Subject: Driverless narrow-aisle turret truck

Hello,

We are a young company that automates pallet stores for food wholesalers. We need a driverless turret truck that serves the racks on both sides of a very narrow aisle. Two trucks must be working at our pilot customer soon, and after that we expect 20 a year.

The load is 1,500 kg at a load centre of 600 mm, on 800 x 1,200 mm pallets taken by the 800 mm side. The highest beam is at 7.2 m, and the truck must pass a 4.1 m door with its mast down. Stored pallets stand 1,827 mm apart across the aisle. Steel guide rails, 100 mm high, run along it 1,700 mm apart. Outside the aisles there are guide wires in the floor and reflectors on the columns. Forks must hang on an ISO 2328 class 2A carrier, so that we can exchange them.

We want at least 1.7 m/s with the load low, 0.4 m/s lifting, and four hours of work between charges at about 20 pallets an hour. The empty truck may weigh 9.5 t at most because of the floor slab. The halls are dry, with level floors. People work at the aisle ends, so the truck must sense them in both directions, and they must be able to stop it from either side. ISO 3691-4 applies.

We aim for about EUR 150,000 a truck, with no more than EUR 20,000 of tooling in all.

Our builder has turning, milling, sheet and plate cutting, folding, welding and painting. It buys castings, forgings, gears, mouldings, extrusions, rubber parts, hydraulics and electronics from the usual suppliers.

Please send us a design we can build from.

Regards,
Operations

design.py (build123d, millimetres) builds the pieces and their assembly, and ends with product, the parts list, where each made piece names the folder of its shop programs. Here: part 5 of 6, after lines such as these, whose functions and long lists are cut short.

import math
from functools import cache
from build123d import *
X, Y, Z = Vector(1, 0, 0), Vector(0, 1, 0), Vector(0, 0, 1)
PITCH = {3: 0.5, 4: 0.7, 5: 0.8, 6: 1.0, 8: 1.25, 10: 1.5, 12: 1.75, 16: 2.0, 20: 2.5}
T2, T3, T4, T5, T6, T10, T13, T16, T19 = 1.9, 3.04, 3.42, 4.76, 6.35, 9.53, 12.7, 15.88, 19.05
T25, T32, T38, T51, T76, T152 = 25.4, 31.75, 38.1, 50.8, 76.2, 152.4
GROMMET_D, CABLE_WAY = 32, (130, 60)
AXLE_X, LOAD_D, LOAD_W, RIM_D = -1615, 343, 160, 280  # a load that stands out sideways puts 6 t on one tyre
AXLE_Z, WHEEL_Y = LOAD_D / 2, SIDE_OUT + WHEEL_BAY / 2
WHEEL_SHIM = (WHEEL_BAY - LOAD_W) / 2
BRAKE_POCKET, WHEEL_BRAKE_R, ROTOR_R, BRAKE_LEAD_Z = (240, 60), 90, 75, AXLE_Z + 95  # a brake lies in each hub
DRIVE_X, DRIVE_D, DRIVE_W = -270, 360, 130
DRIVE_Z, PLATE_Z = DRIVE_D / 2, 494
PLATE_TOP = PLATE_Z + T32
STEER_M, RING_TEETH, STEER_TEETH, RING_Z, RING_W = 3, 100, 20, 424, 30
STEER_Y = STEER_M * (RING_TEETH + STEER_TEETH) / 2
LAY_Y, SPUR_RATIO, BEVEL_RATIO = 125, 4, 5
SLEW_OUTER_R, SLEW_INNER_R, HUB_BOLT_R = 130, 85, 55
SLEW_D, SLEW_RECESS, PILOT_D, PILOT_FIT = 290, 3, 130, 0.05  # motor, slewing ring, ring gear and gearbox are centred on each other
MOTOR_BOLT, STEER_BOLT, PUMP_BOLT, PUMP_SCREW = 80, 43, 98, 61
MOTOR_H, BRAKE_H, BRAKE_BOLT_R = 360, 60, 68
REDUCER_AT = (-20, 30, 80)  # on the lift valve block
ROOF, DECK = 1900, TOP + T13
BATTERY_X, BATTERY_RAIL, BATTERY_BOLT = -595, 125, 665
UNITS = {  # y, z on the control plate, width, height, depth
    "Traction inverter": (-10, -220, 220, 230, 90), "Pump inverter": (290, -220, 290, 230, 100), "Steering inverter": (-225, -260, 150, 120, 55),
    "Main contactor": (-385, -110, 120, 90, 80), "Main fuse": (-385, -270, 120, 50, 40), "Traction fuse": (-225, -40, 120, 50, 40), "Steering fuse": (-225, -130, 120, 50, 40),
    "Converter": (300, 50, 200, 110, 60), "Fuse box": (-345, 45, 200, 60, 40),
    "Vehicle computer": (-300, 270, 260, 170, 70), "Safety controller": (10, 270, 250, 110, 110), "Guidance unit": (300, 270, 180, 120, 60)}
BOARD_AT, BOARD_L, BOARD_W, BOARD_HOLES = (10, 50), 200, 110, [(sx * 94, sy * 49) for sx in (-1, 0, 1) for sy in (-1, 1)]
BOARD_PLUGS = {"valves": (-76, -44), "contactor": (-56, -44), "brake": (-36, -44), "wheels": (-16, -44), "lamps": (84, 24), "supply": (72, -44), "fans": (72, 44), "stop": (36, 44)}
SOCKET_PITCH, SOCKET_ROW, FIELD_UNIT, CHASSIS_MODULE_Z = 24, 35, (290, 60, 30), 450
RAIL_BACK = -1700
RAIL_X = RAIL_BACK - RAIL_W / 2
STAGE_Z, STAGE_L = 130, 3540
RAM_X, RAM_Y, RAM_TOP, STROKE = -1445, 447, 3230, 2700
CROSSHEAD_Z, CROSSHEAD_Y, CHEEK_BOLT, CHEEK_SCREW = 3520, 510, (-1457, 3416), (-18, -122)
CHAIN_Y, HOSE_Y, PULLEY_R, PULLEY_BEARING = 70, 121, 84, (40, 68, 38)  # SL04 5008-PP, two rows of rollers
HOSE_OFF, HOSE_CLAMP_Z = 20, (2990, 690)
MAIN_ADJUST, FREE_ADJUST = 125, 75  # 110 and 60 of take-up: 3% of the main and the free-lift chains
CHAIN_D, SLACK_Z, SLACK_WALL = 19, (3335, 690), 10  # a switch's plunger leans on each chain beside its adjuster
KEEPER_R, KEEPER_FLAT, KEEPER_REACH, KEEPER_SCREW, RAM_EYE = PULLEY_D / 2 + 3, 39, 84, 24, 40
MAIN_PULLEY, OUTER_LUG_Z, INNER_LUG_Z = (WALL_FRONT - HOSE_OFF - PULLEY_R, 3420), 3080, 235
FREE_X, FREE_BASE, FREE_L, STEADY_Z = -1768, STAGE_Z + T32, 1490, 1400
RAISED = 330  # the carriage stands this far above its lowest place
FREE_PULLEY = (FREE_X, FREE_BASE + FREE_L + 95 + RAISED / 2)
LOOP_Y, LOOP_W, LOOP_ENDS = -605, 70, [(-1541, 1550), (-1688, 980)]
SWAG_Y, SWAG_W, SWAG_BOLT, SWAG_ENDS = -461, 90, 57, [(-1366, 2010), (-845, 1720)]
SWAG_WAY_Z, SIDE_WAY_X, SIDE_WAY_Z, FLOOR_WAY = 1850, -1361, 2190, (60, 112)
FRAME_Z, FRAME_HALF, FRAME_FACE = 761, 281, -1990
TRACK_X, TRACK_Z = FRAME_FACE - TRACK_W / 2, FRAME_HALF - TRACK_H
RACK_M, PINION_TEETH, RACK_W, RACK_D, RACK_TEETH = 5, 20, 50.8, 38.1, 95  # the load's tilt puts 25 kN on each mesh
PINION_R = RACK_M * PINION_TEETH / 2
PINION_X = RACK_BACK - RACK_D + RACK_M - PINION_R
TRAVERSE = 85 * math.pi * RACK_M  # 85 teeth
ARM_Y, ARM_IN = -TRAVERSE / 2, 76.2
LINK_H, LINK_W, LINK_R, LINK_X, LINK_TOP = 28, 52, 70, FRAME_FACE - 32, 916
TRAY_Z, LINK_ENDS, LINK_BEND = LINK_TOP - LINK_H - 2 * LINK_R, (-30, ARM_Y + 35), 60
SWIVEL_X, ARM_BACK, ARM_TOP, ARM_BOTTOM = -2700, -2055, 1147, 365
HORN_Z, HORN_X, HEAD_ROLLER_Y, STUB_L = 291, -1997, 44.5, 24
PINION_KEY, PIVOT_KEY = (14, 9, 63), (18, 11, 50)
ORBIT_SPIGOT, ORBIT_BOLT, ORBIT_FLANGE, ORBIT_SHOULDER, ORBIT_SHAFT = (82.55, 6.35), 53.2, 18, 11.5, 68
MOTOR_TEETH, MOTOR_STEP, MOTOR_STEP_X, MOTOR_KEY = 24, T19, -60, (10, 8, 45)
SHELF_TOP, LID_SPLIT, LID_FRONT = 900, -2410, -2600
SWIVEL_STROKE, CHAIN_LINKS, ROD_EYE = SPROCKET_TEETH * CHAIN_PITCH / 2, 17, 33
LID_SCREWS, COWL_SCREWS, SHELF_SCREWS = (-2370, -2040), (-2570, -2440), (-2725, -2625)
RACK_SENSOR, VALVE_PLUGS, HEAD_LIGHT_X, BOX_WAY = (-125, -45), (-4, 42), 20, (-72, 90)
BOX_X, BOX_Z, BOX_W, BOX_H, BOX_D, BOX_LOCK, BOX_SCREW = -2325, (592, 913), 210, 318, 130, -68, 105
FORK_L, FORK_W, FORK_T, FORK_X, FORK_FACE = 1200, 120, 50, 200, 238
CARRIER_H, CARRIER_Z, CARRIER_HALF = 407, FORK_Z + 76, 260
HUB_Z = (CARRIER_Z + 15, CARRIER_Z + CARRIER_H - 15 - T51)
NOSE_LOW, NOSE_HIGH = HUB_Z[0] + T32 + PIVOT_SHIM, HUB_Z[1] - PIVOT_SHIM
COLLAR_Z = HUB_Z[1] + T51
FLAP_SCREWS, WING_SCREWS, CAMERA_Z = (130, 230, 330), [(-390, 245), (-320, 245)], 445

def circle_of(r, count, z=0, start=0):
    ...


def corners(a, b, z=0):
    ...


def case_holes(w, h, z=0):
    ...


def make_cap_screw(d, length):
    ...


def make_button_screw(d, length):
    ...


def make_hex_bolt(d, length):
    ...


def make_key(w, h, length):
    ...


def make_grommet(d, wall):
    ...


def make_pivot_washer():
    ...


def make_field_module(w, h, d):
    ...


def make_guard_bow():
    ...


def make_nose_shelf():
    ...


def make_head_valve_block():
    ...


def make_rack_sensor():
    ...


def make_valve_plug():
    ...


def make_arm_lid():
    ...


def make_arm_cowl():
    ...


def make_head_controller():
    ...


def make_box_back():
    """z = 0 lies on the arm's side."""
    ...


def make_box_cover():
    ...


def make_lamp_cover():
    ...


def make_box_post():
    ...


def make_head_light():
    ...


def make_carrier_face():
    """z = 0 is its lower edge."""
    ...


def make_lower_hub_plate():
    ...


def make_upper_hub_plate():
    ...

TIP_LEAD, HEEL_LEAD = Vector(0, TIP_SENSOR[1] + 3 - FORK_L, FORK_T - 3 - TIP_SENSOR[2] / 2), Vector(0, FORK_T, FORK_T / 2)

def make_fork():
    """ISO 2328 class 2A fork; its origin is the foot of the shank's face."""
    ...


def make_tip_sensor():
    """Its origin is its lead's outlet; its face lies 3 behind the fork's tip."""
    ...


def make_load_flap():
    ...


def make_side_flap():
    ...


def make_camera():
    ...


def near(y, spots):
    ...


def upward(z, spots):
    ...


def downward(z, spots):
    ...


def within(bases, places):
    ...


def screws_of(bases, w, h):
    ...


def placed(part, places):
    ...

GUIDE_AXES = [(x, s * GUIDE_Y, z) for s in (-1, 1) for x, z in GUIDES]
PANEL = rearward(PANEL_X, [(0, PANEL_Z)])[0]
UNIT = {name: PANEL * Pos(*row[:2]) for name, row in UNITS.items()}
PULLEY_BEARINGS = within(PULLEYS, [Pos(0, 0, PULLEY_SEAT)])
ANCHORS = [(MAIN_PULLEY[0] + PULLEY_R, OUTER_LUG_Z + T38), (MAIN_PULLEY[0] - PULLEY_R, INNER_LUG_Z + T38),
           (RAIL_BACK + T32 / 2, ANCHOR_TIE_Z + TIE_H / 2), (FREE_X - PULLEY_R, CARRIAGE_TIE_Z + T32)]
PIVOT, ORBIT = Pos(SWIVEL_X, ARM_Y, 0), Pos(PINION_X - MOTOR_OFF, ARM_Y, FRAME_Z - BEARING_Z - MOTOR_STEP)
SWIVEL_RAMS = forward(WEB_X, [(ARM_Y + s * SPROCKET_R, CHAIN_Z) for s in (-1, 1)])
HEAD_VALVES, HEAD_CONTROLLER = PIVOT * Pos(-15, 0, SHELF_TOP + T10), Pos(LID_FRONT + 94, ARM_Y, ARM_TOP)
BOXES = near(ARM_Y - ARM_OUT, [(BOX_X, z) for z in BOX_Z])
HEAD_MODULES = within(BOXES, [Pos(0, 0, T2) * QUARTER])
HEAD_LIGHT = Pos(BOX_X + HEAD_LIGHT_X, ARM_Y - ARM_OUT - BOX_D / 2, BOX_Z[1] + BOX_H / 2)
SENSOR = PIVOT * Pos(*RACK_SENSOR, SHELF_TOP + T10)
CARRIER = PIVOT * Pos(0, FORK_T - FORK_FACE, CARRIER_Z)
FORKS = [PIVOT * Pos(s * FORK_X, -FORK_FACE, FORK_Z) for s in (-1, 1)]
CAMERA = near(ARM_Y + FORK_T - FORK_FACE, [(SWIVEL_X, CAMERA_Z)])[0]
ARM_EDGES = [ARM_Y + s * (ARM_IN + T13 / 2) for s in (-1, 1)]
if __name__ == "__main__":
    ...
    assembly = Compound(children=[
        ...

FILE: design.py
        *placed(make_key(*PIVOT_KEY), [PIVOT * Rot(0, 0, a) * Pos(23, 0, COLLAR_Z - T51 / 2) for a in (180, 0)]),  # Pivot key
        downward(HUB_Z[0], [(SWIVEL_X, ARM_Y)])[0] * make_pivot_washer(),  # Pivot washer-1
        downward(HUB_Z[0] - T6, [(SWIVEL_X, ARM_Y)])[0] * make_hex_bolt(16, 35),  # Pivot bolt-1
        PIVOT * Pos(0, 0, SHELF_TOP) * make_nose_shelf(),  # Nose shelf-1
        PIVOT * Pos(-168, 0, SHELF_TOP + T10) * make_guard_bow(),  # Guard bow-1
        *placed(make_button_screw(6, 20), upward(SHELF_TOP + T10, [(x, y) for x in SHELF_SCREWS for y in ARM_EDGES])),  # Nose screw
        HEAD_VALVES * make_head_valve_block(),  # Head valve block-1
        *placed(make_valve_plug(), [HEAD_VALVES * Pos(x, -45, 166) for x in VALVE_PLUGS]),  # Valve plug
        *placed(make_cap_screw(3, 40), within([HEAD_VALVES], near(-77, [(x, 166) for x in VALVE_PLUGS]))),  # Plug screw
        SENSOR * make_rack_sensor(),  # Rack sensor-1
        *placed(make_cap_screw(6, 20), within([SENSOR], downward(-T10, [(s * 12, 0) for s in (-1, 1)]))),  # Sensor screw
        *placed(make_cap_screw(6, 14), screws_of([HEAD_VALVES], 160, 90)),  # Valve screw
        Pos(LID_SPLIT, ARM_Y, ARM_TOP) * make_arm_lid(),  # Arm lid-1
        Pos(LID_FRONT, ARM_Y, ARM_TOP) * make_arm_cowl(),  # Arm cowl-1
        *placed(make_button_screw(6, 12), [at for xs, t in ((LID_SCREWS, T3), (COWL_SCREWS, T2)) for at in upward(ARM_TOP + t, [(x, y) for x in xs for y in ARM_EDGES])]),  # Lid screw
        HEAD_CONTROLLER * make_head_controller(),  # Head controller-1
        *placed(make_button_screw(6, 12), within([HEAD_CONTROLLER], upward(T2, case_holes(160, 110)))),  # Controller screw
        *placed(make_box_back(), BOXES),  # Box back
        *placed(make_box_post(), within(BOXES, [Pos(BOX_LOCK, 0, T2)])),  # Box post
        *placed(make_grommet(GROMMET_D, T2 + T13), within(BOXES, [Pos(*BOX_WAY, T2)])),  # Grommet
        *placed(make_field_module(2 * BOX_SCREW + 16, 100, 70), HEAD_MODULES),  # Head module
        *placed(make_cap_screw(6, 20), within(BOXES, upward(T2 + 6, [(0, s * BOX_SCREW) for s in (-1, 1)]))),  # Box screw
        BOXES[0] * make_box_cover(),  # Box cover-1
        BOXES[1] * make_lamp_cover(),  # Lamp cover-1
        *placed(make_button_screw(6, 12), within(BOXES, [Pos(BOX_LOCK, 0, BOX_D)])),  # Box lock
        HEAD_LIGHT * make_head_light(),  # Head light-1

        CARRIER * make_carrier_face(),  # Carrier face-1
        PIVOT * Pos(0, 0, HUB_Z[0]) * make_lower_hub_plate(),  # Lower hub plate-1
        PIVOT * Pos(0, 0, HUB_Z[1]) * make_upper_hub_plate(),  # Upper hub plate-1
        *placed(make_fork(), FORKS),  # Fork
        *placed(make_tip_sensor(), within(FORKS, [Pos(TIP_LEAD)])),  # Tip sensor
        *placed(make_cap_screw(8, 45), within([CARRIER], upward(CARRIER_H + 32, [(s * FORK_X, T16 / 2) for s in (-1, 1)]))),  # Fork screw
        *placed(make_load_flap(), FORKS),  # Load flap
        *placed(make_button_screw(6, 16), within(FORKS, near(-4, [(0, z) for z in FLAP_SCREWS]))),  # Flap screw
        CARRIER * make_side_flap(),  # Side flap-1
        *placed(make_button_screw(6, 20), within([CARRIER], near(-T6, WING_SCREWS))),  # Side flap screw
        CAMERA * make_camera(),  # Camera-1
        *placed(make_cap_screw(6, 16), screws_of([CAMERA * Pos(0, 40)], 190, 110)),  # Camera screw
    ])

    YELLOW, BLACK, PALE = "#f2d81e paint", "#2b2b2b paint", "#dedede paint"
    S235, S355, C45, CRMO, ALU = "mild steel S235", "structural steel S355", "steel C45", "alloy steel 42CrMo4", "aluminium 6061-T6"
    pieces, count = {}, {}

    def made(material, finish, *rows):
        for row in rows:
            name, n = row if isinstance(row, tuple) else (row, 1)
            pieces[name], count[name] = {"folder": name.lower().replace(" ", "_"), "material": material, "finish": finish}, n

    def standard(what, *rows):
        for name, n in rows:
            pieces[name], count[name] = {"bought": what}, n

    def bought(name, n, what, finish, grams, material="steel", threads=()):
        pieces[name], count[name] = {"bought": what, "finish": finish, "material": material, "grams": grams}, n
        if threads:
            pieces[name]["threads"] = list(threads)

    def thread(d, points, way, length, male=False):
        return [{"male": male, "d": d, "pitch": PITCH[d], "from": list(Vector(p)), "to": list(Vector(p) + way * length)} for p in points]

    def every(*names):
        """Copies by name: a piece's name stands for all of its copies."""
        return [copy for name in names for copy in ([f"{name}-{k + 1}" for k in range(count[name])] if name in count else [name])]

    def some(name, *numbers):
        return [f"{name}-{k}" for k in numbers]

    made(S355, YELLOW, "Floor", ("Side plate", 2), "Bulkhead", "Drive plate", "Rear plate", ("Rear corner", 2), "Crossbeam", ("Wing", 2), ("Skirt", 2), ("Leg front", 2), ("Leg cap", 2), ("Leg top", 2), "Nose base", "Deck")
    made(S235, BLACK, ("Side ballast", 2), ("Rear ballast", 4), "Inner ballast", "Tank base", ("Tank wall", 2), "Tank baffle", "Tank lid", "Enclosure", "Radio tube", "Tube neck", "Arm lid")
    made(S235, YELLOW, ("Battery rail", 2), ("Side frame", 2), "Front wall", "Rear frame", "Partition", "Roof", "Near post", "Far post", "Near hood", "Far hood", "Lintel", ("Side door", 2), ("Side cover", 2),
         "Rear cover", "Rear door", "Service panel", "Cradle", "Cradle floor", "Nose hood", "Hood roof", ("Hood hip", 2), ("Post flange", 2), "Laser post")
    made(S235, "zinc steel", ("Guide bracket", 4), ("Axle washer", 4), ("End washer", 11), ("Pinion washer", 2), "Motor washer", ("Beam washer", 4), ("Foot washer", 4), ("Ballast shim", 2), "Beam shim", ("Foot shim", 2), ("Pad shim", 12), "Chain keeper",
         ("Keeper post", 2), "Pivot washer", "Leak pipe", ("Feed pipe", 2), "Arm cowl")
    made(S235, PALE, ("Box back", 2), ("Box post", 2), "Box cover", "Lamp cover")
    made(S235, "white paint", "Side flap")
    made(S355, BLACK, "Mast foot", ("Outer rail", 2), ("Rail cap", 2), ("Lower mast side", 2), ("Upper mast side", 2), "Lower mast wall", "Upper mast wall", "Chain lug", ("Ram clamp", 4), ("Gland clamp", 2), "Junction plate",
         ("Wall rib", 2), "Mast yoke", ("Pad block", 8), ("Pad seat", 4), ("Rest block", 2), "Switch guard", ("Switch flag", 2), ("Bearing ledge", 4), "Chain tray", "Chain driver",
         "Enclosure floor", "Enclosure lid", "Upper loop bracket", "Lower loop bracket", "Tube foot", "Tube seat", "Tube stay", ("Stage rail", 4), ("Middle tie", 5),
         ("Lower middle side", 2), ("Middle side", 2), ("Middle panel", 4), "Top panel", "Lower middle web", "Upper middle web", "Lower inner web", "Upper inner web", ("Inner bar", 2), "Crosshead", ("Gusset", 2), ("Cheek", 2),
         "Pulley hanger", ("Inner tie", 3), "Anchor tie", "Foot lug", "Ram seat", "Ram steady", ("Carriage stop", 4), ("Carriage plate", 2), "Carriage tie", "Top tie", "Switch bridge", "Frame plate", ("Track", 3), ("Rack ledge", 2), ("End plate", 2),
         ("Arm side", 2), ("Roller plate", 2), "Arm back", "Bearing plate", "Motor plate", "Arm web", ("Nose rib", 2), "Pivot housing", "Nose shelf", "Guard bow", "Carrier face", "Lower hub plate", "Upper hub plate")
    made(S355, "steel", "Pivot shaft", "Sprocket")
    made(S355, "blackened steel", ("Load hub", 2), "Drive hub", ("Wheel spacer", 2), ("Wheel sleeve", 2), ("Wheel shim", 2), ("Pulley spacer", 4), ("Pivot shim", 2), "Pivot spacer")
    made(C45, "blackened steel", ("Pulley", 4))
    made(CRMO, "steel", ("Load axle", 2), "Ring gear", "Steering pinion", ("Pulley pin", 2), ("Rack", 2), "Pinion shaft")  # bars come quenched and tempered to 30 HRC
    made("case-hardening steel 16MnCr5", "steel", ("Pinion", 2), "Motor pinion")
    made(ALU, "aluminium", ("Edge rail", 2), ("Level spacer", 4), "Level plate", "Control plate")
    made("FR4", "green plastic", "Relay board")
    made("acetal (POM)", "white plastic", ("Side pad", 12))
    made("free-cutting steel 11SMnPb30", "zinc steel", ("Pad bush", 24))

    # Screws in wheels, shafts, rollers, pads, racks and end plates are set in medium thread locker, those in the tank in thread sealant
    standard("ISO4762 M3x6", ("Board screw", 6))
    standard("ISO4762 M4x30", ("Fan screw", 4))
    standard("ISO4762 M6x12", ("Tank lid screw", 4), ("Outlet screw", 2), ("Swag screw", 2))
    standard("ISO4762 M6x14", ("Encoder screw", 4), ("Unit screw", 28), ("Switch screw", 4), ("Range screw", 4), ("Valve screw", 2), ("Loop screw", 4))
    standard("ISO4762 M6x16", ("Floor screw", 6), ("Scanner screw", 2), ("Stop box screw", 4), ("Height encoder screw", 2), ("Radio screw", 2), ("Module screw", 6), ("Camera screw", 2), ("Post screw", 4), ("Plate screw", 6))
    standard("ISO4762 M6x20", ("Navigation screw", 4), ("Box screw", 4), ("Sensor screw", 2), ("Junction screw", 2), ("Roller bar screw", 4))
    standard("ISO4762 M12x25", ("Guide screw", 8), ("End screw", 13))
    standard("ISO4762 M8x20", ("Tank screw", 4), ("Pad screw", 24), ("Motor end screw", 1))
    standard("ISO4762 M12x30", ("Battery screw", 4), ("Orbit screw", 2))
    standard("ISO4762 M12x40", ("Hub screw", 6), ("Motor screw", 8))
    for size, name, n in (("3x40", "Plug screw", 2), ("10x30", "Cap screw", 4), ("16x40", "End plate screw", 6), ("10x40", "Stop screw", 8), ("10x60", "Pump screw", 2), ("8x30", "Swivel screw", 4), ("8x35", "Steering screw", 4), ("8x45", "Fork screw", 2), ("6x55", "Feed screw", 2), ("6x70", "Level screw", 4),
                          ("8x75", "Brake screw", 3), ("8x70", "Keeper screw", 2), ("12x35", "Deck screw", 6), ("12x50", "Ledge screw", 8), ("12x55", "Slewing screw", 6), ("12x70", "Ring screw", 6),
                          ("10x45", "Wheel brake screw", 8), ("8x10", "Tube screw", 3), ("16x20", "Crosshead screw", 2), ("16x50", "Barrel screw", 2), ("16x60", "Free barrel screw", 1), ("20x55", "Mast screw", 4)):
        standard("ISO4762 M" + size, (name, n))
    for size, name, n in (("3x8", "Socket screw", 2), ("3x10", "Lamp screw", 6), ("8x16", "Enclosure screw", 6), ("8x30", "Edge screw", 10), ("10x40", "Ballast screw", 4)):
        standard("ISO7380 M" + size, (name, n))
    standard("ISO7380 M6x10", ("Rear screw", 5), ("Cover screw", 8), ("Chain end screw", 4))
    standard("ISO7380 M6x12", ("Lid screw", 8), ("Controller screw", 2), ("Box lock", 2))
    standard("ISO7380 M6x16", ("Hood screw", 4), ("Flap screw", 6))
    standard("ISO7380 M6x20", ("Nose screw", 4), ("Side flap screw", 2))
    standard("ISO7380 M8x12", ("Nose base screw", 1), ("Cheek screw", 2))
    standard("ISO7380 M10x16", ("Bumper screw", 4), ("Frame screw", 4))
    standard("ISO10642 M8x60", ("Rack screw", 26))
    standard("ISO10642 M10x110", ("Disc screw", 8))
    standard("ISO4017 M16x16", ("Cheek bolt", 2))
    standard("ISO4017 M16x35", ("Axle bolt", 4), ("Pivot bolt", 1))
    standard("ISO4017 M16x45", ("Ballast bolt", 4))
    standard("ISO4017 M16x80", ("Ram bolt", 2))
    standard("ISO4017 M16x130", ("Beam bolt", 4))
    standard("ISO4017 M20x70", ("Slab bolt", 8))
    standard("ISO4017 M20x110", ("Tie bolt", 2))
    standard("ISO4017 M16x100", ("Swivel stop", 2))
    standard("ISO4032 M16", ("Adjuster nut", 4), ("Swivel stop nut", 2))
    standard("ISO7040 M16", ("Guide nut", 4), ("Adjuster lock nut", 4))
    standard("ISO7040 M20", ("Tie nut", 2))
    standard("MAGNET 10x3", ("Encoder magnet", 1))

    ORIGIN, PU, DARK, GREY, RED, BLUE = [(0, 0, 0)], "#a8683a plastic", "black plastic", "grey plastic", "#d0281e plastic", "#2f6fd0 plastic"
    for name, n, what, grams in (("Wheel bearing", 4, "sealed spherical roller bearing BS2-2209-2RS, 45 x 85 x 28", 330), ("Pulley bearing", 4, "sealed double-row cylindrical roller bearing SL04 5008-PP, 40 x 68 x 38", 270),
                                 ("Shaft bearing", 2, "sealed spherical roller bearing BS2-2210-2RS, 50 x 90 x 28", 350), ("Pivot bearing", 2, "taper roller bearing 32012, 60 x 95 x 23, greased, with Nilos ring", 300)):
        bought(name + " outer", n, what, "steel", grams)
        bought(name + " inner", n, what, "steel", grams)
    for name, n in (("Side knob", 8), ("Rear knob", 6)):
        bought(name, n, "slotted panel screw M6x10, black head 30", DARK, 12, threads=thread(6, ORIGIN, -Z, 10, True))
    bought("Steering key", 1, "parallel key DIN 6885 B 8x7x26", "steel", 11)
    bought("Pinion key", 4, "parallel key DIN 6885 AB 14x9x63, C45+C", "steel", 61)
    bought("Motor key", 1, "parallel key DIN 6885 B 10x8x45", "steel", 28)
    bought("Pivot key", 2, "parallel key DIN 6885 B 18x11x50", "steel", 78)
    bought("Circlip", 4, "internal circlip DIN 472 68x2.5", "blackened steel", 16, "spring steel")
    bought("Ledge pin", 4, "spring pin ISO 8752 13 x 50", "blackened steel", 32, "spring steel")
    bought("Chain end", 2, "steel end bracket with strain relief for the energy chain 28 x 52, R70", "zinc steel", 120)
    bought("Grommet", 2, "snap-in cable grommet for a 32 mm hole, wall 14.6", DARK, 4, "PA6")
    bought("Roof grommet", 1, "snap-in cable grommet for a 32 mm hole, wall 16", DARK, 4, "PA6")
    bought("Tank outlet", 1, "tank-bottom suction strainer 100 l/min with gasket, elbow for hose DN38 and drain cock", "aluminium", 900, "aluminium")
    bought("Hinge pin", 4, "pin half of a weld-on lift-off hinge 80 x 13", YELLOW, 55)
    bought("Hinge socket", 4, "socket half of a weld-on lift-off hinge 80 x 13", YELLOW, 38)
    bought("Roller bar", 2, "spring-loaded roller bar 30 x 19 x 1280, 7.5 kN", "zinc steel", 4200)
    bought("Wall frame", 1, "snap-in cable grommet frame 130 x 60, wall 6.4", DARK, 15, "PA6")
    bought("Enclosure frame", 1, "snap-in cable grommet frame 130 x 60, wall 3", DARK, 12, "PA6")
    bought("Hose clamp", 6, "twin hose clamp DIN 3015 on a weld plate", "blackened steel", 150)
    bought("Load tyre", 2, "polyurethane tyre 343 x 160, 92 Shore A, cast and bonded on the rim", PU, 6100, "TPU")
    bought("Drive tyre", 1, "polyurethane tyre 360 x 130, 92 Shore A, cast and bonded on the rim", PU, 6500, "TPU")
    GUIDE = "guide roller 120 x 48, polyurethane, with ball bearings and stud M16"
    bought("Guide stud", 4, GUIDE, "zinc steel", 450, threads=thread(16, [(0, 0, 32)], -Z, 24, True))
    bought("Guide roller", 4, GUIDE, PU, 1300, "TPU")
    bought("Safety edge", 2, "self-adhesive safety edge 44 x 40 x 1530, 24 V", "#3a3a3a rubber", 1400, "rubber EPDM")
    SLEWING, GEARBOX = "sealed four-point slewing bearing 130 x 290 x 43", "spur and bevel wheel gearbox 20:1, oil bath, taper roller bearings, lip seals"
    bought("Slewing outer", 1, SLEWING, "steel", 7500, threads=thread(12, circle_of(SLEW_OUTER_R, 6, 36 + SLEW_RECESS), -Z, 36 + SLEW_RECESS))
    bought("Slewing inner", 1, SLEWING, "steel", 6800)
    bought("Gearbox housing", 1, GEARBOX, BLACK, 42000, "cast iron", thread(12, circle_of(SLEW_INNER_R, 6, RING_Z), -Z, 20))
    bought("Gearbox input", 1, GEARBOX, "steel", 800)
    bought("Gearbox lay shaft", 1, GEARBOX, "steel", 6500)
    bought("Gearbox output", 1, GEARBOX, "steel", 10500, threads=thread(12, circle_of(HUB_BOLT_R, 6, 25), Z, 21.9))
    TRACTION, STEER = "AC traction motor 48 V 6.5 kW, 30 Nm, 2100 rpm, with an encoder magnet in its shaft", "AC steering motor 48 V 1 kW with 60:1 gearhead and absolute safety encoder with two outputs"
    bought("Traction stator", 1, TRACTION, BLACK, 32000, threads=thread(8, circle_of(BRAKE_BOLT_R, 3, MOTOR_H), -Z, 18))
    bought("Traction rotor", 1, TRACTION, "steel", 16000)
    bought("Brake magnet", 1, "spring-applied brake 24 V 50 W, 40 Nm", "zinc steel", 6500, threads=thread(6, [(0, y, BRAKE_H) for y, _, _ in case_holes(90, 58)], -Z, 12))
    bought("Brake disc", 1, "spring-applied brake 24 V 50 W, 40 Nm", "steel", 500)
    WHEEL_BRAKE = "spring-applied multi-disc wheel brake 24 V 30 W, 400 Nm"
    bought("Wheel brake magnet", 2, WHEEL_BRAKE, "zinc steel", 9500, threads=thread(10, circle_of(WHEEL_BRAKE_R, 4, -WHEEL_SHIM, 45), Z, 18))

    bought("Wheel brake disc", 2, WHEEL_BRAKE, "steel", 3400, threads=thread(10, circle_of(ROTOR_R, 4, BRAKE_POCKET[1]), -Z, 15))
    bought("Speed encoder", 1, "contactless safety encoder 58 that reads through its flange, two outputs, 24 V 1 W", BLUE, 250, "aluminium")
    bought("Swivel encoder", 1, "contactless absolute safety encoder 58 that reads through its cap, 24 V 1 W", BLUE, 250, "aluminium")
    bought("Steering case", 1, STEER, "aluminium", 11000)
    bought("Steering output", 1, STEER, "steel", 1600, threads=thread(12, [(0, 0, RING_Z + RING_W - PLATE_TOP - 29.5)], Z, 24))
    bought("Pump motor", 1, "AC pump motor 48 V 24 kW at 15% duty, with speed sensor", BLACK, 92000, threads=thread(10, [(s * PUMP_SCREW, 0, 0) for s in (-1, 1)], Z, 22))
    bought("Gear pump", 1, "gear pump 26 cm3, 200 bar, two-bolt flange, splined shaft", "aluminium", 9000)
    bought("Lift valve block", 1, "lift valve block 200 bar: relief, proportional lowering, seat and head supply valves 24 V 20 W, a cartridge cavity in the head supply, pressure transducer, CAN driver",
           "aluminium", 6500, "aluminium", thread(20, [REDUCER_AT], -Z, 14))
    bought("Reducing valve", 1, "pressure reducing and relieving cartridge M20, 40 l/min, set to 155 bar; it relieves to the tank at 160", "zinc steel", 220, threads=thread(20, ORIGIN, -Z, 14, True))
    bought("Return filter", 1, "tank-top return filter 10 um with gasket, down pipe, leak-oil ports, filler, dipstick and breather", DARK, 900, "aluminium")
    bought("Wire antenna", 2, "inductive guide-wire antenna 24 V 2 W", GREY, 900, "ABS")
    bought("Front scanner", 1, "safety laser scanner 24 V 4 W, flat", DARK, 700, "aluminium")
    bought("Rear scanner", 1, "safety laser scanner 24 V 7 W", DARK, 1200, "aluminium")
    bought("Leg stop button", 2, "emergency stop button 22 mm, two channels, 24 V, one-piece body sealed to IP67", RED, 70, "PA6")
    bought("Rear stop button", 2, "emergency stop button 22 mm, two channels, 24 V, short stem", RED, 60, "PA6")
    bought("Push button", 6, "push button 22 mm, 24 V", DARK, 30, "PA6")
    bought("Stop box", 2, "emergency stop button in its box, two channels, 24 V", "#f2d81e plastic", 200, "PC")
    bought("Box button", 2, "emergency stop button in its box, two channels, 24 V", RED, 30, "PA6")
    bought("Grip", 4, "snap-in recessed grip 50 x 128", DARK, 40, "PA6")
    bought("Lamp", 3, "amber LED indicator lamp 24 V 2 W", "#f08a1c plastic", 70, "PC")
    bought("Charging socket", 1, "touch-safe charging socket 48 V 320 A", DARK, 400, "PA6")
    bought("Display", 1, "snap-in display 5.7 inch, 24 V 5 W", "#d8d8dc plastic", 550, "ABS")
    bought("Display glass", 1, "snap-in display 5.7 inch, 24 V 5 W", "#8d9a7c plastic", 40, "glass")
    PENDANT = "hand pendant 24 V with two-channel stop button"
    bought("Pendant", 1, PENDANT, DARK, 600, "ABS")
    bought("Pendant magnet", 1, "ferrite pot magnet 50 x 10, 220 N; it slides off at 65 N", "zinc steel", 85, "ferrite magnet")
    bought("Pendant stop", 1, PENDANT, RED, 20, "PA6")
    bought("Pendant plug", 1, "panel socket 22 mm with angled plug, 24 V", DARK, 90, "PA6")
    bought("Navigation scanner", 1, "navigation laser scanner 360 degrees, 24 V 10 W", BLUE, 650, "aluminium", thread(6, corners(40, 40), Z, 12))
    bought("Scanner window", 1, "navigation laser scanner 360 degrees, 24 V 10 W", "#8c1424 plastic", 150, "PC")
    bought("Battery", 1, "lithium-ion traction battery 48 V 630 Ah in a steel tray, with protection, thermistors, disconnect and a fused, switched charge port", "dark grey paint", 900000)
    for name, what, finish, grams in (("Traction inverter", "AC inverter 48 V 350 A with safe torque off", DARK, 3500), ("Pump inverter", "AC inverter 48 V 650 A with safe torque off", DARK, 6000),
                                      ("Steering inverter", "steering inverter 48 V 50 A with safe torque off", DARK, 900),
                                      ("Fuse box", "24 V distributor 30 A with six fused outlets, which also joins their CAN and Ethernet pairs", GREY, 600),
                                      ("Main contactor", "main contactor 48 V 800 A with precharge and mirror contact, coil 24 V", DARK, 1900), ("Main fuse", "fuse 48 V 800 A in its holder", "white plastic", 250),
                                      ("Traction fuse", "fuse 48 V 250 A in its holder", "white plastic", 200), ("Steering fuse", "fuse 48 V 50 A in its holder", "white plastic", 200),
                                      ("Converter", "DC converter 48 V to 24 V 600 W", "aluminium", 1400), ("Vehicle computer", "vehicle computer 24 V 25 W, CAN and Ethernet", "aluminium", 2200),
                                      ("Safety controller", "safety controller 24 V 8 W with speed and angle monitors and timed outputs", "#e8c81e plastic", 900), ("Guidance unit", "wire guidance unit 24 V 4 W", GREY, 600)):
        bought(name, 1, what, finish, grams, "aluminium")
    bought("Board spacer", 6, "hexagon spacer M3x10, male and female", "brass", 2, "brass", thread(3, ORIGIN, -Z, 6, True) + thread(3, [(0, 0, 10)], -Z, 7))
    bought("Fan", 2, "fan 120 x 25, 24 V 4 W, with finger guard", DARK, 160, "PBT-GF30")
    bought("Height encoder", 1, "draw-wire absolute safety encoder 5 m, 24 V 2 W", "aluminium", 1500, "aluminium")
    bought("Field module", 3, "CAN safety I/O module 24 V 3 W, eleven M12 sockets", GREY, 700, "aluminium")
    bought("Mast switch", 2, "inductive safety switch 24 V, two channels, side face, range 15", DARK, 90, "PA6")
    LIFT, FREE, SWIVEL = "hydraulic cylinder, ram 55, stroke 2700, 200 bar, with burst valve", "hydraulic cylinder, ram 75, stroke 1350, 200 bar, with burst valve", "hydraulic block cylinder 50/22, stroke 152, 160 bar"
    bought("Lift barrel", 2, LIFT, BLACK, 36000, threads=thread(16, ORIGIN, Z, 32))
    bought("Lift ram", 2, LIFT, "chrome", 58000, threads=thread(16, [(0, 0, CROSSHEAD_Z - RAM_TOP)], -Z, 36))
    bought("Free barrel", 1, FREE, BLACK, 38000, threads=thread(16, ORIGIN, Z, 32))
    bought("Free ram", 1, FREE, "chrome", 55000, threads=thread(8, [(0, s * KEEPER_SCREW, RAM_EYE) for s in (-1, 1)], -Z, 16))
    bought("Swivel barrel", 2, SWIVEL, BLACK, 3200, threads=thread(8, [(a, -21, 0) for a in (-19, 19)], -Z, 16))
    bought("Swivel rod", 2, SWIVEL, "chrome", 1000)
    bought("Pipe elbow", 1, "24 degree cone elbow fitting 16 with side port, stud M16", "zinc steel", 420, threads=thread(16, ORIGIN, -Z, 12, True))
    bought("Pipe union", 1, "24 degree cone straight fitting 16, stud M12", "zinc steel", 110, threads=thread(12, ORIGIN, -Z, 12, True))
    bought("Pipe clip", 2, "double strap clip 70 and 16, 12 x 0.6", "zinc steel", 18)
    pieces["Pipe clip"]["flexible"] = True
    for name, n, what, grams in (("Hose elbow", 2, "elbow fitting 12 with", 190), ("Front tee", 1, "tee fitting 12 with short capped stub and", 240), ("Rear tee", 1, "tee fitting 12 with long capped stub and", 280)):
        bought(name, n, f"24 degree cone {what} hose tail, stud M10", "zinc steel", grams, threads=thread(10, ORIGIN, -Z, 12, True))
    bought("Feed block", 1, "twin 24 degree cone port block 19, plugged", "zinc steel", 1300)
    bought("Loop chain", 1, "energy chain 45 x 70, R150, with steel end brackets and strain relief", DARK, 2400, "PA6", [t for x, z in LOOP_ENDS for t in thread(6, [(x - LOOP_ENDS[0][0] - 23, s * 18, z - LOOP_ENDS[0][1] + 52) for s in (-1, 1)], X, 8)])
    bought("Swag chain", 1, "energy chain 55 x 90, R250, with steel end brackets and strain relief", DARK, 2800, "PA6", thread(6, [(s * 12, -SWAG_W / 2, 50) for s in (-1, 1)], Y, 8))
    bought("Radio antenna", 1, "wireless antenna 5 GHz with clamp socket 50", DARK, 450, "ASA")
    bought("Radio client", 1, "industrial WLAN client 5 GHz, fed over its Ethernet lead, 6 W", GREY, 450, "aluminium")
    bought("Mast roller", 12, "mast roller bearing 114 x 37, sealed, sold in steps of 0.25, with weld-in stub 50", "steel", 3200)
    bought("Head roller", 6, "track roller bearing 88, sealed, with eccentric stub 40 tapped M12", "steel", 1700, threads=thread(12, [(0, 0, -STUB_L)], Z, 24))
    bought("Chain anchor", 4, "leaf chain anchor M16x30 for BL 646", "zinc steel", 300, threads=thread(16, ORIGIN, -Z, 30, True))
    bought("Chain adjuster", 2, "leaf chain anchor M16x190 for BL 646", "zinc steel", 550, threads=thread(16, ORIGIN, -Z, 190, True))
    bought("Free chain adjuster", 2, "leaf chain anchor M16x130 for BL 646", "zinc steel", 460, threads=thread(16, ORIGIN, -Z, 130, True))
    bought("Slack switch", 4, "plunger limit switch M16 with lock nut, two channels, 24 V", "zinc steel", 70, threads=thread(16, [(0, 0, 8)], Z, SLACK_WALL + T16 - 8, True))
    bought("Height sensor", 1, "laser distance sensor 12 m, 24 V 2 W", BLUE, 250, "aluminium")
    bought("Range sensor", 1, "laser distance sensor 2 m, 24 V 2 W", BLUE, 250, "aluminium")
    ORBIT_MOTOR = "hydraulic orbit motor 125 cm3, 240 Nm at 155 bar, SAE A flange, shaft 32, with spring-applied brake"
    bought("Orbit case", 1, ORBIT_MOTOR, BLACK, 7000, "cast iron")
    bought("Orbit shaft", 1, ORBIT_MOTOR, "steel", 2000, threads=thread(8, [(0, 0, -ORBIT_SHAFT)], Z, 18))
    bought("Head valve block", 1, "head valve block 160 bar: two proportional and four load-holding valves, 24 V 20 W", "#4a4a4a paint", 7000, "aluminium", thread(3, [(x, -45, 166) for x in VALVE_PLUGS], Y, 10))
    bought("Valve plug", 2, "plug-on valve amplifier 24 V 2 A", BLUE, 150, "PA6")
    bought("Rack sensor", 1, "optical rack-beam sensor with a pair of lenses to each side, 24 V 2 W", "#e8c81e paint", 450, "aluminium", thread(6, [(s * 12, 0, 0) for s in (-1, 1)], Z, 14))
    bought("Head controller", 1, "mobile controller 24 V 5 W with valve outputs", "aluminium", 900, "aluminium", thread(6, case_holes(160, 110), -Z, 12))
    bought("Head module", 2, "sensor and camera interface module 24 V 10 W", GREY, 900, "aluminium")
    bought("Head light", 1, "flashing lamp 24 V 3 W, for a 22 mm hole", "#c8c4bc plastic", 300, "PC")
    bought("Fork", 2, "forged fork ISO 2328 class 2A, 120 x 50 x 1200, with tip pocket and cable bore", "#4c4c4a paint", 70000, threads=thread(6, [(0, 0, z) for z in FLAP_SCREWS], Y, 14))
    bought("Load flap", 2, "load presence switch plate 110 x 285, 24 V", "white plastic", 350, "PA6")
    bought("Tip sensor", 2, "fork-tip laser distance sensor 2 m, 24 V 1 W", DARK, 20, "PA6")
    bought("Camera", 1, "3D time-of-flight camera 24 V 10 W with four sensor inputs", "#2a2030 plastic", 1100, "aluminium")

    def share(name, k, parts):
        """The kth of so many equal shares of a piece's copies."""
        return every(name)[k * count[name] // parts:(k + 1) * count[name] // parts]

    PAD_HOLDERS = every("Pad seat", "Pad block")

    def guides(frame):
        return [copy for name in ("Mast roller", "Pad shim", "Side pad", "Pad bush", "Pad screw") for copy in share(name, frame, 3)] + PAD_HOLDERS[4 * frame:4 * frame + 4]

    # What moves as one. The hinged rear door and service panel are screwed shut, and count with the frame
    bodies = {
        "frame": ["Floor-1"],
        "steered unit": every("Slewing inner", "Ring screw", "Ring gear", "Gearbox housing"),
        "drive wheel": every("Gearbox output", "Drive hub", "Drive tyre", "Hub screw"),
        "lay shaft": ["Gearbox lay shaft-1"],
        "traction rotor": every("Traction rotor", "Gearbox input", "Brake disc"),
        "steering pinion": every("Steering output", "Steering pinion", "Steering key", "End washer-1", "End screw-1"),
        **{f"load wheel {k}": [f"Load hub-{k}", f"Load tyre-{k}", f"Wheel brake disc-{k}", *share("Disc screw", k - 1, 2), *some("Wheel bearing outer", 2 * k - 1, 2 * k)] for k in (1, 2)},
        **{f"guide roller {k}": [f"Guide roller-{k}"] for k in (1, 2, 3, 4)},
        "middle stage": every("Middle tie", "Lower middle side", "Middle side", "Middle panel", "Top panel", "Lower middle web", "Upper middle web", "Crosshead", "Crosshead screw", "Switch flag", "Cheek", "Cheek bolt", "Cheek screw", "Pulley hanger", "Lift ram", "Ram bolt", "Pulley pin-1", *some("Stage rail", 1, 2), *guides(0),
                              *some("Pulley spacer", 1, 2), *some("Pulley bearing inner", 1, 2), *some("End washer", 2, 3), *some("End screw", 2, 3)),
        "inner stage": every("Inner tie", "Inner bar", "Lower inner web", "Upper inner web", "Chain anchor", "Anchor tie", "Foot lug", "Ram seat", "Ram steady", "Carriage stop", "Stop screw", "Free barrel", "Free barrel screw", *some("Stage rail", 3, 4), *guides(1), *some("Hose clamp", 3, 4)),
        "free ram": every("Free ram", "Keeper post", "Chain keeper", "Keeper screw", "Pulley pin-2", *some("Pulley spacer", 3, 4), *some("Pulley bearing inner", 3, 4), *some("End washer", 4, 5), *some("End screw", 4, 5)),
        **{f"pulley {k}": [f"Pulley-{k}", f"Pulley bearing outer-{k}", f"Circlip-{k}"] for k in (1, 2, 3, 4)},
        "carriage": every("Carriage plate", "Carriage tie", "Top tie", "Switch bridge", "Free chain adjuster", "Frame plate", "Track", "Rack ledge", "Rack", "Rack screw", "End plate", "End plate screw", "Frame screw", "Range sensor", "Height sensor", "Range screw",
                          "Field module-3", *some("Module screw", 5, 6), *guides(2), "Chain tray", "Chain end-1", *some("Chain end screw", 1, 2), *some("Hose clamp", 5, 6), *[copy for name in ("Slack switch", "Adjuster nut", "Adjuster lock nut") for copy in some(name, 3, 4)]),
        "arm": every("Arm side", "Roller plate", "Arm back", "Head roller", "Bearing ledge", "Bearing plate", "Motor plate", "Ledge screw", "Ledge pin", "Chain driver", "Chain end-2", *some("Chain end screw", 3, 4), "Swivel stop", "Swivel stop nut",
                     "Arm web", "Nose rib", "Pivot housing", "Shaft bearing outer", "Orbit case", "Orbit screw", "Swivel barrel",
                     "Swivel screw", "Pivot bearing outer", "Nose shelf", "Guard bow", "Nose screw", "Head valve block", "Valve plug", "Plug screw", "Valve screw", "Rack sensor", "Sensor screw", "Swivel encoder", *some("Encoder screw", 3, 4), "Arm lid", "Arm cowl",
                     "Lid screw", "Head controller", "Controller screw", "Box back", "Box post", "Head module", "Box screw", "Grommet", "Box cover", "Lamp cover", "Box lock", "Head light", *some("End washer", *range(6, 12)), *some("End screw", *range(8, 14))),
        "pinion shaft": every("Pinion shaft", "Shaft bearing inner", "Pinion", "Pinion key", "Pinion washer", *some("End screw", 6, 7)),
        "orbit shaft": ["Orbit shaft-1", "Motor pinion-1", "Motor key-1", "Motor washer-1", "Motor end screw-1"],
        **{f"swivel rod {k}": [f"Swivel rod-{k}"] for k in (1, 2)},
        "carrier": every("Carrier face", "Lower hub plate", "Upper hub plate", "Pivot shaft", "Sprocket", "Encoder magnet", "Pivot key", "Pivot washer", "Pivot bolt", "Pivot shim", "Pivot spacer", "Pivot bearing inner", "Fork", "Tip sensor", "Fork screw",
                         "Load flap", "Flap screw", "Side flap", "Side flap screw", "Camera", "Camera screw")}

    def joined(kind, first, *others):
        return [[a, b, kind] for a in every(first) for b in every(*others)]

    def matched(kind, first, *others):
        """Joins the copies of one piece to the same share of another's copies."""
        return [[a, b, kind] for other in others for k, b in enumerate(every(other)) for a in [every(first)[k * count[first] // count[other]]]]

    def welded(first, *others):  # MAG fillet welds
        return joined("weld", first, *others)

    joins = [
        *welded("Side plate", "Floor", "Bulkhead", "Drive plate", "Rear plate", "Crossbeam"), *welded("Floor", "Bulkhead"), *welded("Rear plate", "Rear corner", "Nose base"),
        *matched("weld", "Side plate", "Wing", "Leg front", "Leg cap", "Leg top"), *matched("weld", "Skirt", "Rear corner", "Wing", "Leg front", "Leg cap", "Leg top"),
        *welded("Tank wall", "Tank base", "Tank lid"), *welded("Tank wall-1", "Tank wall-2"), *welded("Tank baffle", "Tank base", "Tank wall-2"),
        *welded("Deck", "Battery rail", "Side frame", "Front wall", "Rear frame"), *welded("Side frame", "Front wall", "Rear frame", "Partition", "Roof"), *welded("Roof", "Front wall", "Rear frame", "Near hood", "Far hood", "Lintel"),
        *welded("Side frame-1", "Near post", "Near hood"), *welded("Side frame-2", "Far post", "Far hood"), *welded("Rear frame", "Near post", "Far post", "Lintel"),
        *[[post, pin, "weld"] for post, pin in zip(every("Near post", "Near hood", "Far post", "Far hood"), every("Hinge pin"))], *welded("Rear door", *some("Hinge socket", 1, 2)),
        *welded("Service panel", "Cradle", *some("Hinge socket", 3, 4)), *welded("Cradle", "Cradle floor"), *welded("Nose hood", "Hood roof", "Hood hip"), *welded("Hood roof", "Hood hip"), *welded("Laser post", "Post flange"),
        *welded("Mast foot", "Rest block", "Outer rail", "Lower mast side", "Lower mast wall"), *matched("weld", "Outer rail", "Lower mast side", "Upper mast side"), *welded("Lower mast wall", "Lower mast side", "Upper mast wall"),
        *welded("Mast yoke", "Outer rail", "Upper mast side", "Upper mast wall", "Gusset", "Enclosure lid"), *matched("weld", "Outer rail", "Gusset"), *matched("weld", "Upper mast side", "Gland clamp"), *matched("weld", "Lower mast side", "Upper mast side"),
        *welded("Upper mast wall", "Upper mast side", "Chain lug", "Enclosure floor", "Wall rib"), *[[f"{side}-{k}", f"Ram clamp-{k + n}", "weld"] for side, n in (("Lower mast side", 0), ("Upper mast side", 2)) for k in (1, 2)],
        *welded("Ram clamp-3", "Junction plate"), *welded("Lower mast side-1", "Upper loop bracket"), *welded("Outer rail-1", "Lower loop bracket", "Tube foot", "Tube stay", "Switch guard"),
        *welded("Tube seat", "Tube foot"), *welded("Radio tube", "Tube seat", "Tube stay", "Tube neck"),
        *[join for k in (1, 2) for join in welded(f"Stage rail-{k}", "Middle tie", "Crosshead", f"Lower middle side-{k}", f"Middle side-{k}") + welded(f"Stage rail-{k + 2}", "Inner tie", "Anchor tie", f"Inner bar-{k}")],
        *matched("weld", "Lower middle side", "Middle side", "Pad seat"), *welded("Lower middle side", "Lower middle web", "Upper middle web", *some("Middle tie", 1, 2, 3), *some("Middle panel", 1, 2, 3)),
        *welded("Middle side", "Upper middle web", "Top panel", "Crosshead", *some("Middle tie", 4, 5), *some("Middle panel", 3, 4)), *welded("Crosshead", "Upper middle web", "Top panel"),
        *welded("Lower middle web", "Upper middle web", *some("Middle tie", 1, 2, 3)), *welded("Upper middle web", *some("Middle tie", 3, 4, 5)),
        *[join for k in (1, 2, 3, 4) for join in welded(f"Middle panel-{k}", *some("Middle tie", k, k + 1))], *welded("Top panel", "Middle tie-5"), *welded("Lower middle web", "Pad seat"), *welded("Middle tie-1", *some("Pad seat", 1, 3)),
        *welded("Lower inner web", "Upper inner web", "Inner bar", *some("Inner tie", 1, 2), "Anchor tie"), *welded("Upper inner web", "Inner bar", "Inner tie-3", "Anchor tie"),
        *[join for k, base in enumerate(("Upper mast wall", "Anchor tie", "Frame plate")) for join in welded(base, *some("Hose clamp", 2 * k + 1, 2 * k + 2))],
        *[join for k, carrier in enumerate(every("Stage rail", "Carriage plate")) for join in welded(carrier, *share("Mast roller", k, 6), *(PAD_HOLDERS[2 * k:2 * k + 2] if k > 1 else ()))],
        *welded("Stage rail-1", "Switch flag"),
        *welded("Crosshead", "Cheek", "Pulley hanger"), *welded("Inner tie-1", "Foot lug", "Ram seat"), *welded("Anchor tie", "Ram steady"),
        *welded("Frame plate", "Carriage plate", "Carriage tie", "Top tie", "Track", "Chain tray"), *welded("Carriage plate", "Carriage tie", "Top tie", "Switch bridge"), *[[f"Track-{k}", f"Rack ledge-{k}", "weld"] for k in (1, 2)],
        *welded("Arm side", "Roller plate", "Arm back", "Arm web", "Nose rib", "Pivot housing"), *welded("Nose rib", "Pivot housing", "Arm web"), *welded("Arm back", "Bearing ledge", "Chain driver"),
        *welded("Arm side-1", *some("Bearing ledge", 1, 4)), *welded("Arm side-2", *some("Bearing ledge", 2, 3)), *matched("press", "Bearing ledge", "Ledge pin"),
        *welded("Nose shelf", "Guard bow"), *matched("weld", "Box back", "Box post"), *welded("Carrier face", "Lower hub plate", "Upper hub plate"), *welded("Pivot shaft", "Sprocket"),
        *matched("glue", "Load hub", "Load tyre"), *joined("glue", "Drive hub", "Drive tyre"),
        *matched("press", "Load hub", "Wheel bearing outer"), *matched("press", "Pulley", "Pulley bearing outer"),
        *[join for k, plate in enumerate(("Bearing plate", "Motor plate")) for join in joined("press", plate, *share("Shaft bearing outer", k, 2), *share("Ledge pin", k, 2))],
        *joined("press", "Pinion shaft", "Shaft bearing inner"), *joined("press", "Pivot housing", "Pivot bearing outer"),
        *joined("crimp", "Leak pipe", "Pipe elbow", "Pipe union"), *joined("crimp", "Feed block", "Feed pipe"),  # cutting rings under union nuts
        *matched("glue", "Skirt", "Safety edge"), *joined("clamp", "Tube neck", "Radio antenna"), *joined("clamp", "Lift barrel-1", "Pipe clip"), *joined("magnet", "Cradle", "Pendant magnet"), *joined("glue", "Pendant", "Pendant magnet"),
        *joined("glue", "Pivot shaft", "Encoder magnet"), *matched("glue", "Fork", "Tip sensor"),
        *matched("snap", "Pulley", "Circlip"), *joined("snap", "Arm side-1", "Grommet"), *joined("snap", "Post flange-1", "Roof grommet"),
        *joined("snap", "Front wall", "Wall frame"), *joined("snap", "Enclosure", "Enclosure frame"), *matched("snap", "Side door", "Grip"), *joined("snap", "Service panel", "Display"),
        # The 22 mm panel parts are held by ring nuts
        *joined("snap", "Lamp cover", "Head light"), *matched("snap", "Leg cap", "Leg stop button"), *joined("snap", "Service panel", "Pendant plug"),
        *joined("snap", "Near post", "Rear stop button-1", *some("Push button", 1, 2, 3)), *joined("snap", "Far post", "Rear stop button-2", *some("Push button", 4, 5, 6))]

    def joint(kind, name, on, moves, at, axis, *span):
        return {"name": name, "type": kind, "on": on, "moves": moves, "at": list(at), "axis": list(axis), **({"range": list(span)} if span else {})}

    joints = [
        joint("hinge", "steer", "frame", "steered unit", (DRIVE_X, 0, PLATE_Z - 18), Z, -90, 90),
        joint("hinge", "drive", "steered unit", "drive wheel", (DRIVE_X, 0, DRIVE_Z), -Y),
        joint("hinge", "lay shaft", "steered unit", "lay shaft", (DRIVE_X, LAY_Y, RING_Z - 80), Z),
        joint("hinge", "traction rotor", "frame", "traction rotor", (DRIVE_X, 0, PLATE_TOP + 20), Z),
        joint("hinge", "steering pinion", "frame", "steering pinion", (DRIVE_X, STEER_Y, PLATE_TOP), Z),
        *[joint("hinge", f"load wheel {k}", "frame", f"load wheel {k}", (AXLE_X, s * WHEEL_Y, AXLE_Z), -Y) for k, s in ((1, -1), (2, 1))],
        *[joint("hinge", f"guide roller {k}", "frame", f"guide roller {k}", (x, y, z - 28), Z) for k, (x, y, z) in enumerate(GUIDE_AXES, 1)],
        joint("slide", "main lift", "frame", "middle stage", (RAIL_X, 0, STAGE_Z), Z, 0, STROKE),
        joint("slide", "inner lift", "middle stage", "inner stage", (RAIL_X, 0, STAGE_Z), Z, 0, STROKE),
        joint("slide", "free lift", "inner stage", "carriage", (RAIL_X, 0, FRAME_Z), Z, -RAISED, STROKE - RAISED),
        joint("slide", "free ram", "inner stage", "free ram", (FREE_X, 0, FREE_BASE + FREE_L), Z, -RAISED / 2, (STROKE - RAISED) / 2),
        *[joint("hinge", f"pulley {k}", ("middle stage", "free ram")[k > 2], f"pulley {k}", at.position, Y) for k, at in enumerate(PULLEY_BEARINGS, 1)],
        joint("slide", "traverse", "carriage", "arm", (TRACK_X, ARM_Y, FRAME_Z), Y, 0, TRAVERSE),
        joint("hinge", "pinion shaft", "arm", "pinion shaft", (PINION_X, ARM_Y, FRAME_Z), Z),
        joint("hinge", "orbit shaft", "arm", "orbit shaft", ORBIT.position, Z),
        joint("hinge", "swivel", "arm", "carrier", (SWIVEL_X, ARM_Y, (NOSE_LOW + NOSE_HIGH) / 2), -Z, 0, 180),
        joint("slide", "swivel rod 1", "arm", "swivel rod 1", SWIVEL_RAMS[0].position, -X, 0, SWIVEL_STROKE),
        joint("slide", "swivel rod 2", "arm", "swivel rod 2", SWIVEL_RAMS[1].position, X, 0, SWIVEL_STROKE)]

    couples = [
        {"follows": "lay shaft", "drive": "drive", "ratio": BEVEL_RATIO, "between": ["Gearbox lay shaft-1", "Gearbox output-1"], "unit": True},
        {"follows": "traction rotor", "drive": "lay shaft", "ratio": -SPUR_RATIO, "between": ["Gearbox input-1", "Gearbox lay shaft-1"], "unit": True},
        {"follows": "steering pinion", "drive": "steer", "ratio": -RING_TEETH / STEER_TEETH, "between": ["Steering pinion-1", "Ring gear-1"]},
        {"follows": "inner lift", "drive": "main lift", "ratio": 1, "cable": True},
        {"follows": "free ram", "drive": "free lift", "ratio": 0.5, "cable": True},
        {"follows": "pinion shaft", "drive": "traverse", "ratio": -math.degrees(1 / PINION_R), "between": ["Pinion-1", "Rack-1"]},
        {"follows": "orbit shaft", "drive": "pinion shaft", "ratio": -PINION_TEETH / MOTOR_TEETH, "between": ["Motor pinion-1", "Pinion-2"]},
        *[{"follows": f"swivel rod {k}", "drive": "swivel", "ratio": SWIVEL_STROKE / 180, "cable": True} for k in (1, 2)]]

    # Rated figures: 30 Nm x 20; 4.8 Nm x 300 x 0.62; rams at 180 bar; behind the reducing valve, 155 bar: 240 Nm x 20 / 24 x 0.95 on 50 mm, and 1,583 mm2 on 45 mm
    # The rated load asks 68 kN of the side rams and 25 kN at the carriage; reached right out, the pads' drag (friction 0.1) adds 15 and 7 kN
    # The motor's brake and the two in the load wheels stop the laden truck with 9.1 kN, 9% of its weight; the steered wheel then keeps 10 kN and doesn't skid
    # The safety controller allows no travel at any height while the head is reached out.
    # Above the free lift it allows 0.3 m/s, and no travel at all while the forks are turning or point forward.
    # A stop there is a ramp of 0.03 g, watched by the safety controller; then, or if the ramp fails, the motor's brake closes alone (0.045 g), and the wheel brakes at rest
    drives = [
        {"joint": "drive", "by": ["Traction stator-1", "Traction rotor-1"], "rated": 590, "peak": 1300, "speed": 630, "brake": True, "with": "steer"},
        {"joint": "steer", "by": ["Steering case-1", "Steering output-1"], "rated": 890, "peak": 1500, "speed": 40},
        {"joint": "main lift", "by": ["Lift barrel-1", "Lift ram-1"], "rated": 85000, "peak": 95000, "speed": 225, "brake": True},
        {"joint": "free lift", "by": ["Free barrel-1", "Free ram-1"], "rated": 39500, "peak": 44000, "speed": 450, "brake": True},
        {"joint": "traverse", "by": ["Orbit case-1", "Orbit shaft-1"], "rated": 3800, "peak": 4500, "speed": 300, "brake": True},
        {"joint": "swivel", "by": ["Swivel barrel-2", "Swivel rod-2"], "rated": 1100, "peak": 1140, "speed": 15, "brake": True}]

    stops = [{"joint": name, "at": at, "between": between} for name, ends, between in (
        ("main lift", (0, STROKE), ["Lift ram-1", "Lift barrel-1"]), ("free ram", (-RAISED / 2, (STROKE - RAISED) / 2), ["Free ram-1", "Free barrel-1"]),
        ("free lift", (-RAISED,), ["Pad block-5", "Carriage stop-1"]), ("free lift", (STROKE - RAISED,), ["Pad block-6", "Carriage stop-3"]), ("inner lift", (0,), ["Stage rail-3", "Rest block-1"]),
        ("traverse", (0,), ["Arm side-1", "End plate-1"]), ("traverse", (TRAVERSE,), ["Arm side-2", "End plate-2"]),
        ("swivel", (0,), ["Carrier face-1", "Swivel stop-1"]), ("swivel", (180,), ["Carrier face-1", "Swivel stop-2"])) for at in ends]

    def go(**axes):
        return [{"xyz".index(axis): value for axis, value in axes.items()}]

    def to(end, axes):
        """Legs along the axes named, one after the other, and then straight to the end."""
        return [{"xyz".index(axis): tuple(end)["xyz".index(axis)]} for axis in axes] + [dict(enumerate(end))]

    def run(d, finish, *way):
        """A cable along legs with rounded corners. A body's name or a bend radius holds for the corners after it."""
        body, radius, corners = "frame", 0, []
        for item in way:
            if isinstance(item, str):
                body = item
            elif isinstance(item, (int, float)):
                radius = item
            else:
                for leg in item if isinstance(item, list) else [dict(enumerate(item))]:
                    at = Vector([leg[k] if k in leg else tuple(corners[-1][1])[k] for k in range(3)])
                    if not corners or (at - corners[-1][1]).length > 0.5:
                        corners.append((body, at, radius or 3.4 * d))
        legs = [b[1] - a[1] for a, b in zip(corners, corners[1:])]
        reach = [0, *[r * math.tan(math.radians(a.get_angle(b)) / 2) for (_, _, r), a, b in zip(corners[1:], legs, legs[1:])], 0]
        points = [(*corners[0][:2], legs[0])]
        for k, (body, at, _) in enumerate(corners[1:-1], 1):
            fit = reach[k] * min(1, *[legs[j].length / (reach[j] + reach[j + 1] + 0.01) for j in (k - 1, k)])
            points += [(body, at - legs[k - 1].normalized() * fit, legs[k - 1]), (body, at + legs[k].normalized() * fit, legs[k])]
        points.append((*corners[-1][:2], legs[-1]))
        kept = [p for k, p in enumerate(points) if k in (0, len(points) - 1) or min((p[1] - q[1]).length for q in (points[k - 1], points[-1])) > 1]
        return {"d": d, "finish": finish, "through": [[body, [round(v, 2) for v in at], [round(v, 4) for v in way.normalized()]] for body, at, way in kept]}

    def coiled(d, finish, radius, pitch, first, *way):
        """A spiral lead along a curve through the points; its two ends run straight to the plugs."""
        (*middle, last), through = way, []
        curve = Spline(*middle)
        quarters = 4 * round(curve.length / pitch)
        for k in range(quarters + 1):
            at, ahead = curve @ (k / quarters), curve % (k / quarters)
            out = X.cross(ahead).normalized().rotate(Axis((0, 0, 0), ahead), 90 * k)
            through.append((at + out * radius, ahead.cross(out) * radius + ahead * pitch / math.tau))
        (start, start_way), (end, end_way) = first, last
        return {"d": d, "finish": finish, "through": [["frame", [round(v, 2) for v in at], [round(v, 4) for v in way.normalized()]] for at, way in [(start, start_way), *through, (end, end_way)]]}

    def bridged(first, second):
        """One lead of two tied runs; between them it stands in a free bow."""
        return {**first, "through": first["through"] + second["through"]}

    def on(place, *at):
        return (place * Pos(*at)).position

    def stud(name, k, out=14):
        """B+, B-, U, V and W of an inverter are -2 to 2; a fuse or contactor has -1 and 1."""
        w, h, d = UNITS[name][2:]
        return on(UNIT[name], k * (w - 60) / 4, -h / 4, d + out) if "inverter" in name else on(UNIT[name], k * 28, 0, d + out)

    def lug(name, k, side):
        return stud(name, k, 12) + side * 8

    def signal(name, k, row=0):
        return on(UNIT[name], k * 16, UNITS[name][3] / 4 + 7 * row, UNITS[name][4] + 14)

    def socket(name, k, row=0):
        return on(UNIT[name], k * SOCKET_PITCH, -UNITS[name][3] / 2 - 10, UNITS[name][4] / 2 + row * SOCKET_ROW)

    def outlet(k):
        return field(UNIT["Fuse box"], k, UNITS["Fuse box"][4])

    def field(module, k, depth=FIELD_UNIT[2]):
        return on(module, k * SOCKET_PITCH, 0, depth + 10)

    def board(name, k=0):
        return on(PANEL * Pos(*BOARD_AT) * Pos(*BOARD_PLUGS[name]), 7 * k, 0, 11.6)

    def pole(k, x=10):
        return Vector(BATTERY_X + x, -530 - 28 * k, DECK + 19.05 + 900)

    def head(x, y):
        return on(HEAD_CONTROLLER, 40 * x, 42 * y, -80)

    def anchor(k, y):
        return ANCHORS[k][0], y, ANCHORS[k][1] + 55 + (MAIN_ADJUST, 0, 0, FREE_ADJUST)[k]

    def over(axis, y):
        """Round the top of a pulley, rear strand first."""
        return PULLEY_R, (axis[0] + PULLEY_R, y, axis[1] + PULLEY_R), (axis[0] - PULLEY_R, y, axis[1] + PULLEY_R), 0

    def swag(lane, side):
        """From the battery bay through the swag chain into the mast's enclosure."""
        (mast, _), (wall, z) = SWAG_ENDS
        y, r = SWAG_Y - 27 + 18 * lane, (wall - mast) / 2 + 9 * side
        return (-740, y, SWAG_WAY_Z - 9 * side), go(x=wall + 9 * side), r, go(z=z - 150 - r), go(x=mast - 9 * side), 0, go(z=SIDE_WAY_Z + 20 - min(30 * lane, 75))

    def main_reeving(y):
        return go(y=y), go(x=MAIN_PULLEY[0] + PULLEY_R), "middle stage", *over(MAIN_PULLEY, y), "inner stage"

    def free_reeving(y):
        return go(z=420), go(x=-1745), go(z=1000), go(x=RAIL_BACK - HOSE_OFF, z=1250), go(z=1560), go(x=FREE_X + PULLEY_R, z=1720), "free ram", *over(FREE_PULLEY, y), "carriage", go(z=600)

    def link_bend():
        return LINK_R, go(y=LINK_BEND + LINK_R), go(z=LINK_TOP - LINK_H / 2), "arm", 0

    def traverse_loop(lane):
        """Through the frame plate and along the traverse's energy chain."""
        return go(z=TRAY_Z + LINK_H / 2), go(x=LINK_X - 14 * lane), *link_bend()

    def loop(y, side=0):
        """Through the loop chain, from its lower end to its upper."""
        (x1, z1), (x0, z0) = LOOP_ENDS
        r = (x1 + 159 - x0) / 2 + side
        return r, (x0 - side, y, z1 - 840 - r), go(x=x1 + 159 + side), 900, go(z=z1 - 700), go(x=x1 + side, z=z1 - 170), 0

    CHAIN, HOSE, PLUS, MINUS, PHASE, LEAD, SKY = "blackened steel", "black rubber", "#c0281e rubber", "black rubber", "#e07818 rubber", "#3c3c3c rubber", "#a8c4cc rubber"
    TRACTION, PUMPING, STEERS, COMPUTER, SAFETY, GUIDANCE = "Traction inverter", "Pump inverter", "Steering inverter", "Vehicle computer", "Safety controller", "Guidance unit"
    BAY_X, WAY_Z, RISER_X, DUCT_Z = -865, 608, -370, 1635
    STEM = -T3 - 32

    # Rails
    #   48 V, battery, 800 A fuse, main contactor, 760 A with all three motors at their ratings (150 mm2): pump inverter 650 A peak (150 mm2)
    #   48 V, from the contactor by a 250 A fuse: traction inverter 160 A, 350 A peak (50 mm2), and by a further 50 A fuse the steering inverter (10 mm2)
    #   48 V, charging socket, 320 A (120 mm2), to the battery's charge port, which has its own fuse and contactor; the battery's fused auxiliary outlet, 15 A, to the converter
    #   24 V, converter, 25 A, by 4 mm2 to the relay board (10 A fuse) and to the fuse box
    #   24 V, fuse box: guidance unit 1 A; safety controller with its scanner and the chassis trunk 4 A; vehicle computer with display, scanner and radio 4 A; mast trunk 2 A; head trunk 5 A on 1.5 mm2
    #   24 V stop rails, relay board, each by a 4 A fuse through two force-guided 6 A relays in series, which the safety controller holds on two channels of their own and reads back:
    #     lift valves 1.7 A; main contactor and the motor's brake 2.9 A; the two wheel brakes 2.5 A
    # What reaches what
    #   Traction, pump and steering motors: three phases from their inverters; their encoders: the inverters' signal plugs
    #   Second outputs of the speed and steering encoders, the contactor's mirror contact, and each inverter's two torque-off inputs: safety controller
    #   Three brakes, main contactor, lift valves, three lamps, two fans: relay board
    #   A trip shuts the valves and takes the pump's torque at once; the other torque, the contactor and the brakes follow by the lift's height
    #   The traction inverter's brake output, in series, parks the truck while it lifts; the pump inverter commands the lift valves
    #   Rear stop and push buttons, both channels of the pendant's stop button, rear scanner: safety controller. Display, the pendant's keys, navigation scanner: vehicle computer
    #   Leg and brace stop buttons, safety edges, front scanner: chassis module, by one trunk to the safety controller. Wire antennas: guidance unit
    #   Radio antenna: by coaxial cable to the radio client in the mast's enclosure, and on by Ethernet to the vehicle computer
    #   Height encoder, both height switches, the main chains' slack switches: mast module, by the mast trunk in the swag chain. A slack chain stops the lowering
    #   Range sensor (traverse), height sensor (forks above the floor), the free-lift chains' slack switches: carriage module, by the head trunk over both sets of pulleys;
    #     it goes on by the traverse's energy chain to the head controller
    #   Head valves, swivel encoder, rack sensor: head controller. Camera, with the load flaps and fork-tip sensors on its inputs, and flashing lamp: the two head modules
    cables = [
        # Leaf chains BL 646, the two plate rows of the swivel's roller chain 16B-1H, and the height encoder's wire
        *[run(CHAIN_D, CHAIN, anchor(0, y), "middle stage", *over(MAIN_PULLEY, y), "inner stage", anchor(1, y)) for y in (-CHAIN_Y, CHAIN_Y)],
        *[run(CHAIN_D, CHAIN, "inner stage", anchor(2, y), "free ram", *over(FREE_PULLEY, y), "carriage", anchor(3, y)) for y in (-CHAIN_Y, CHAIN_Y)],
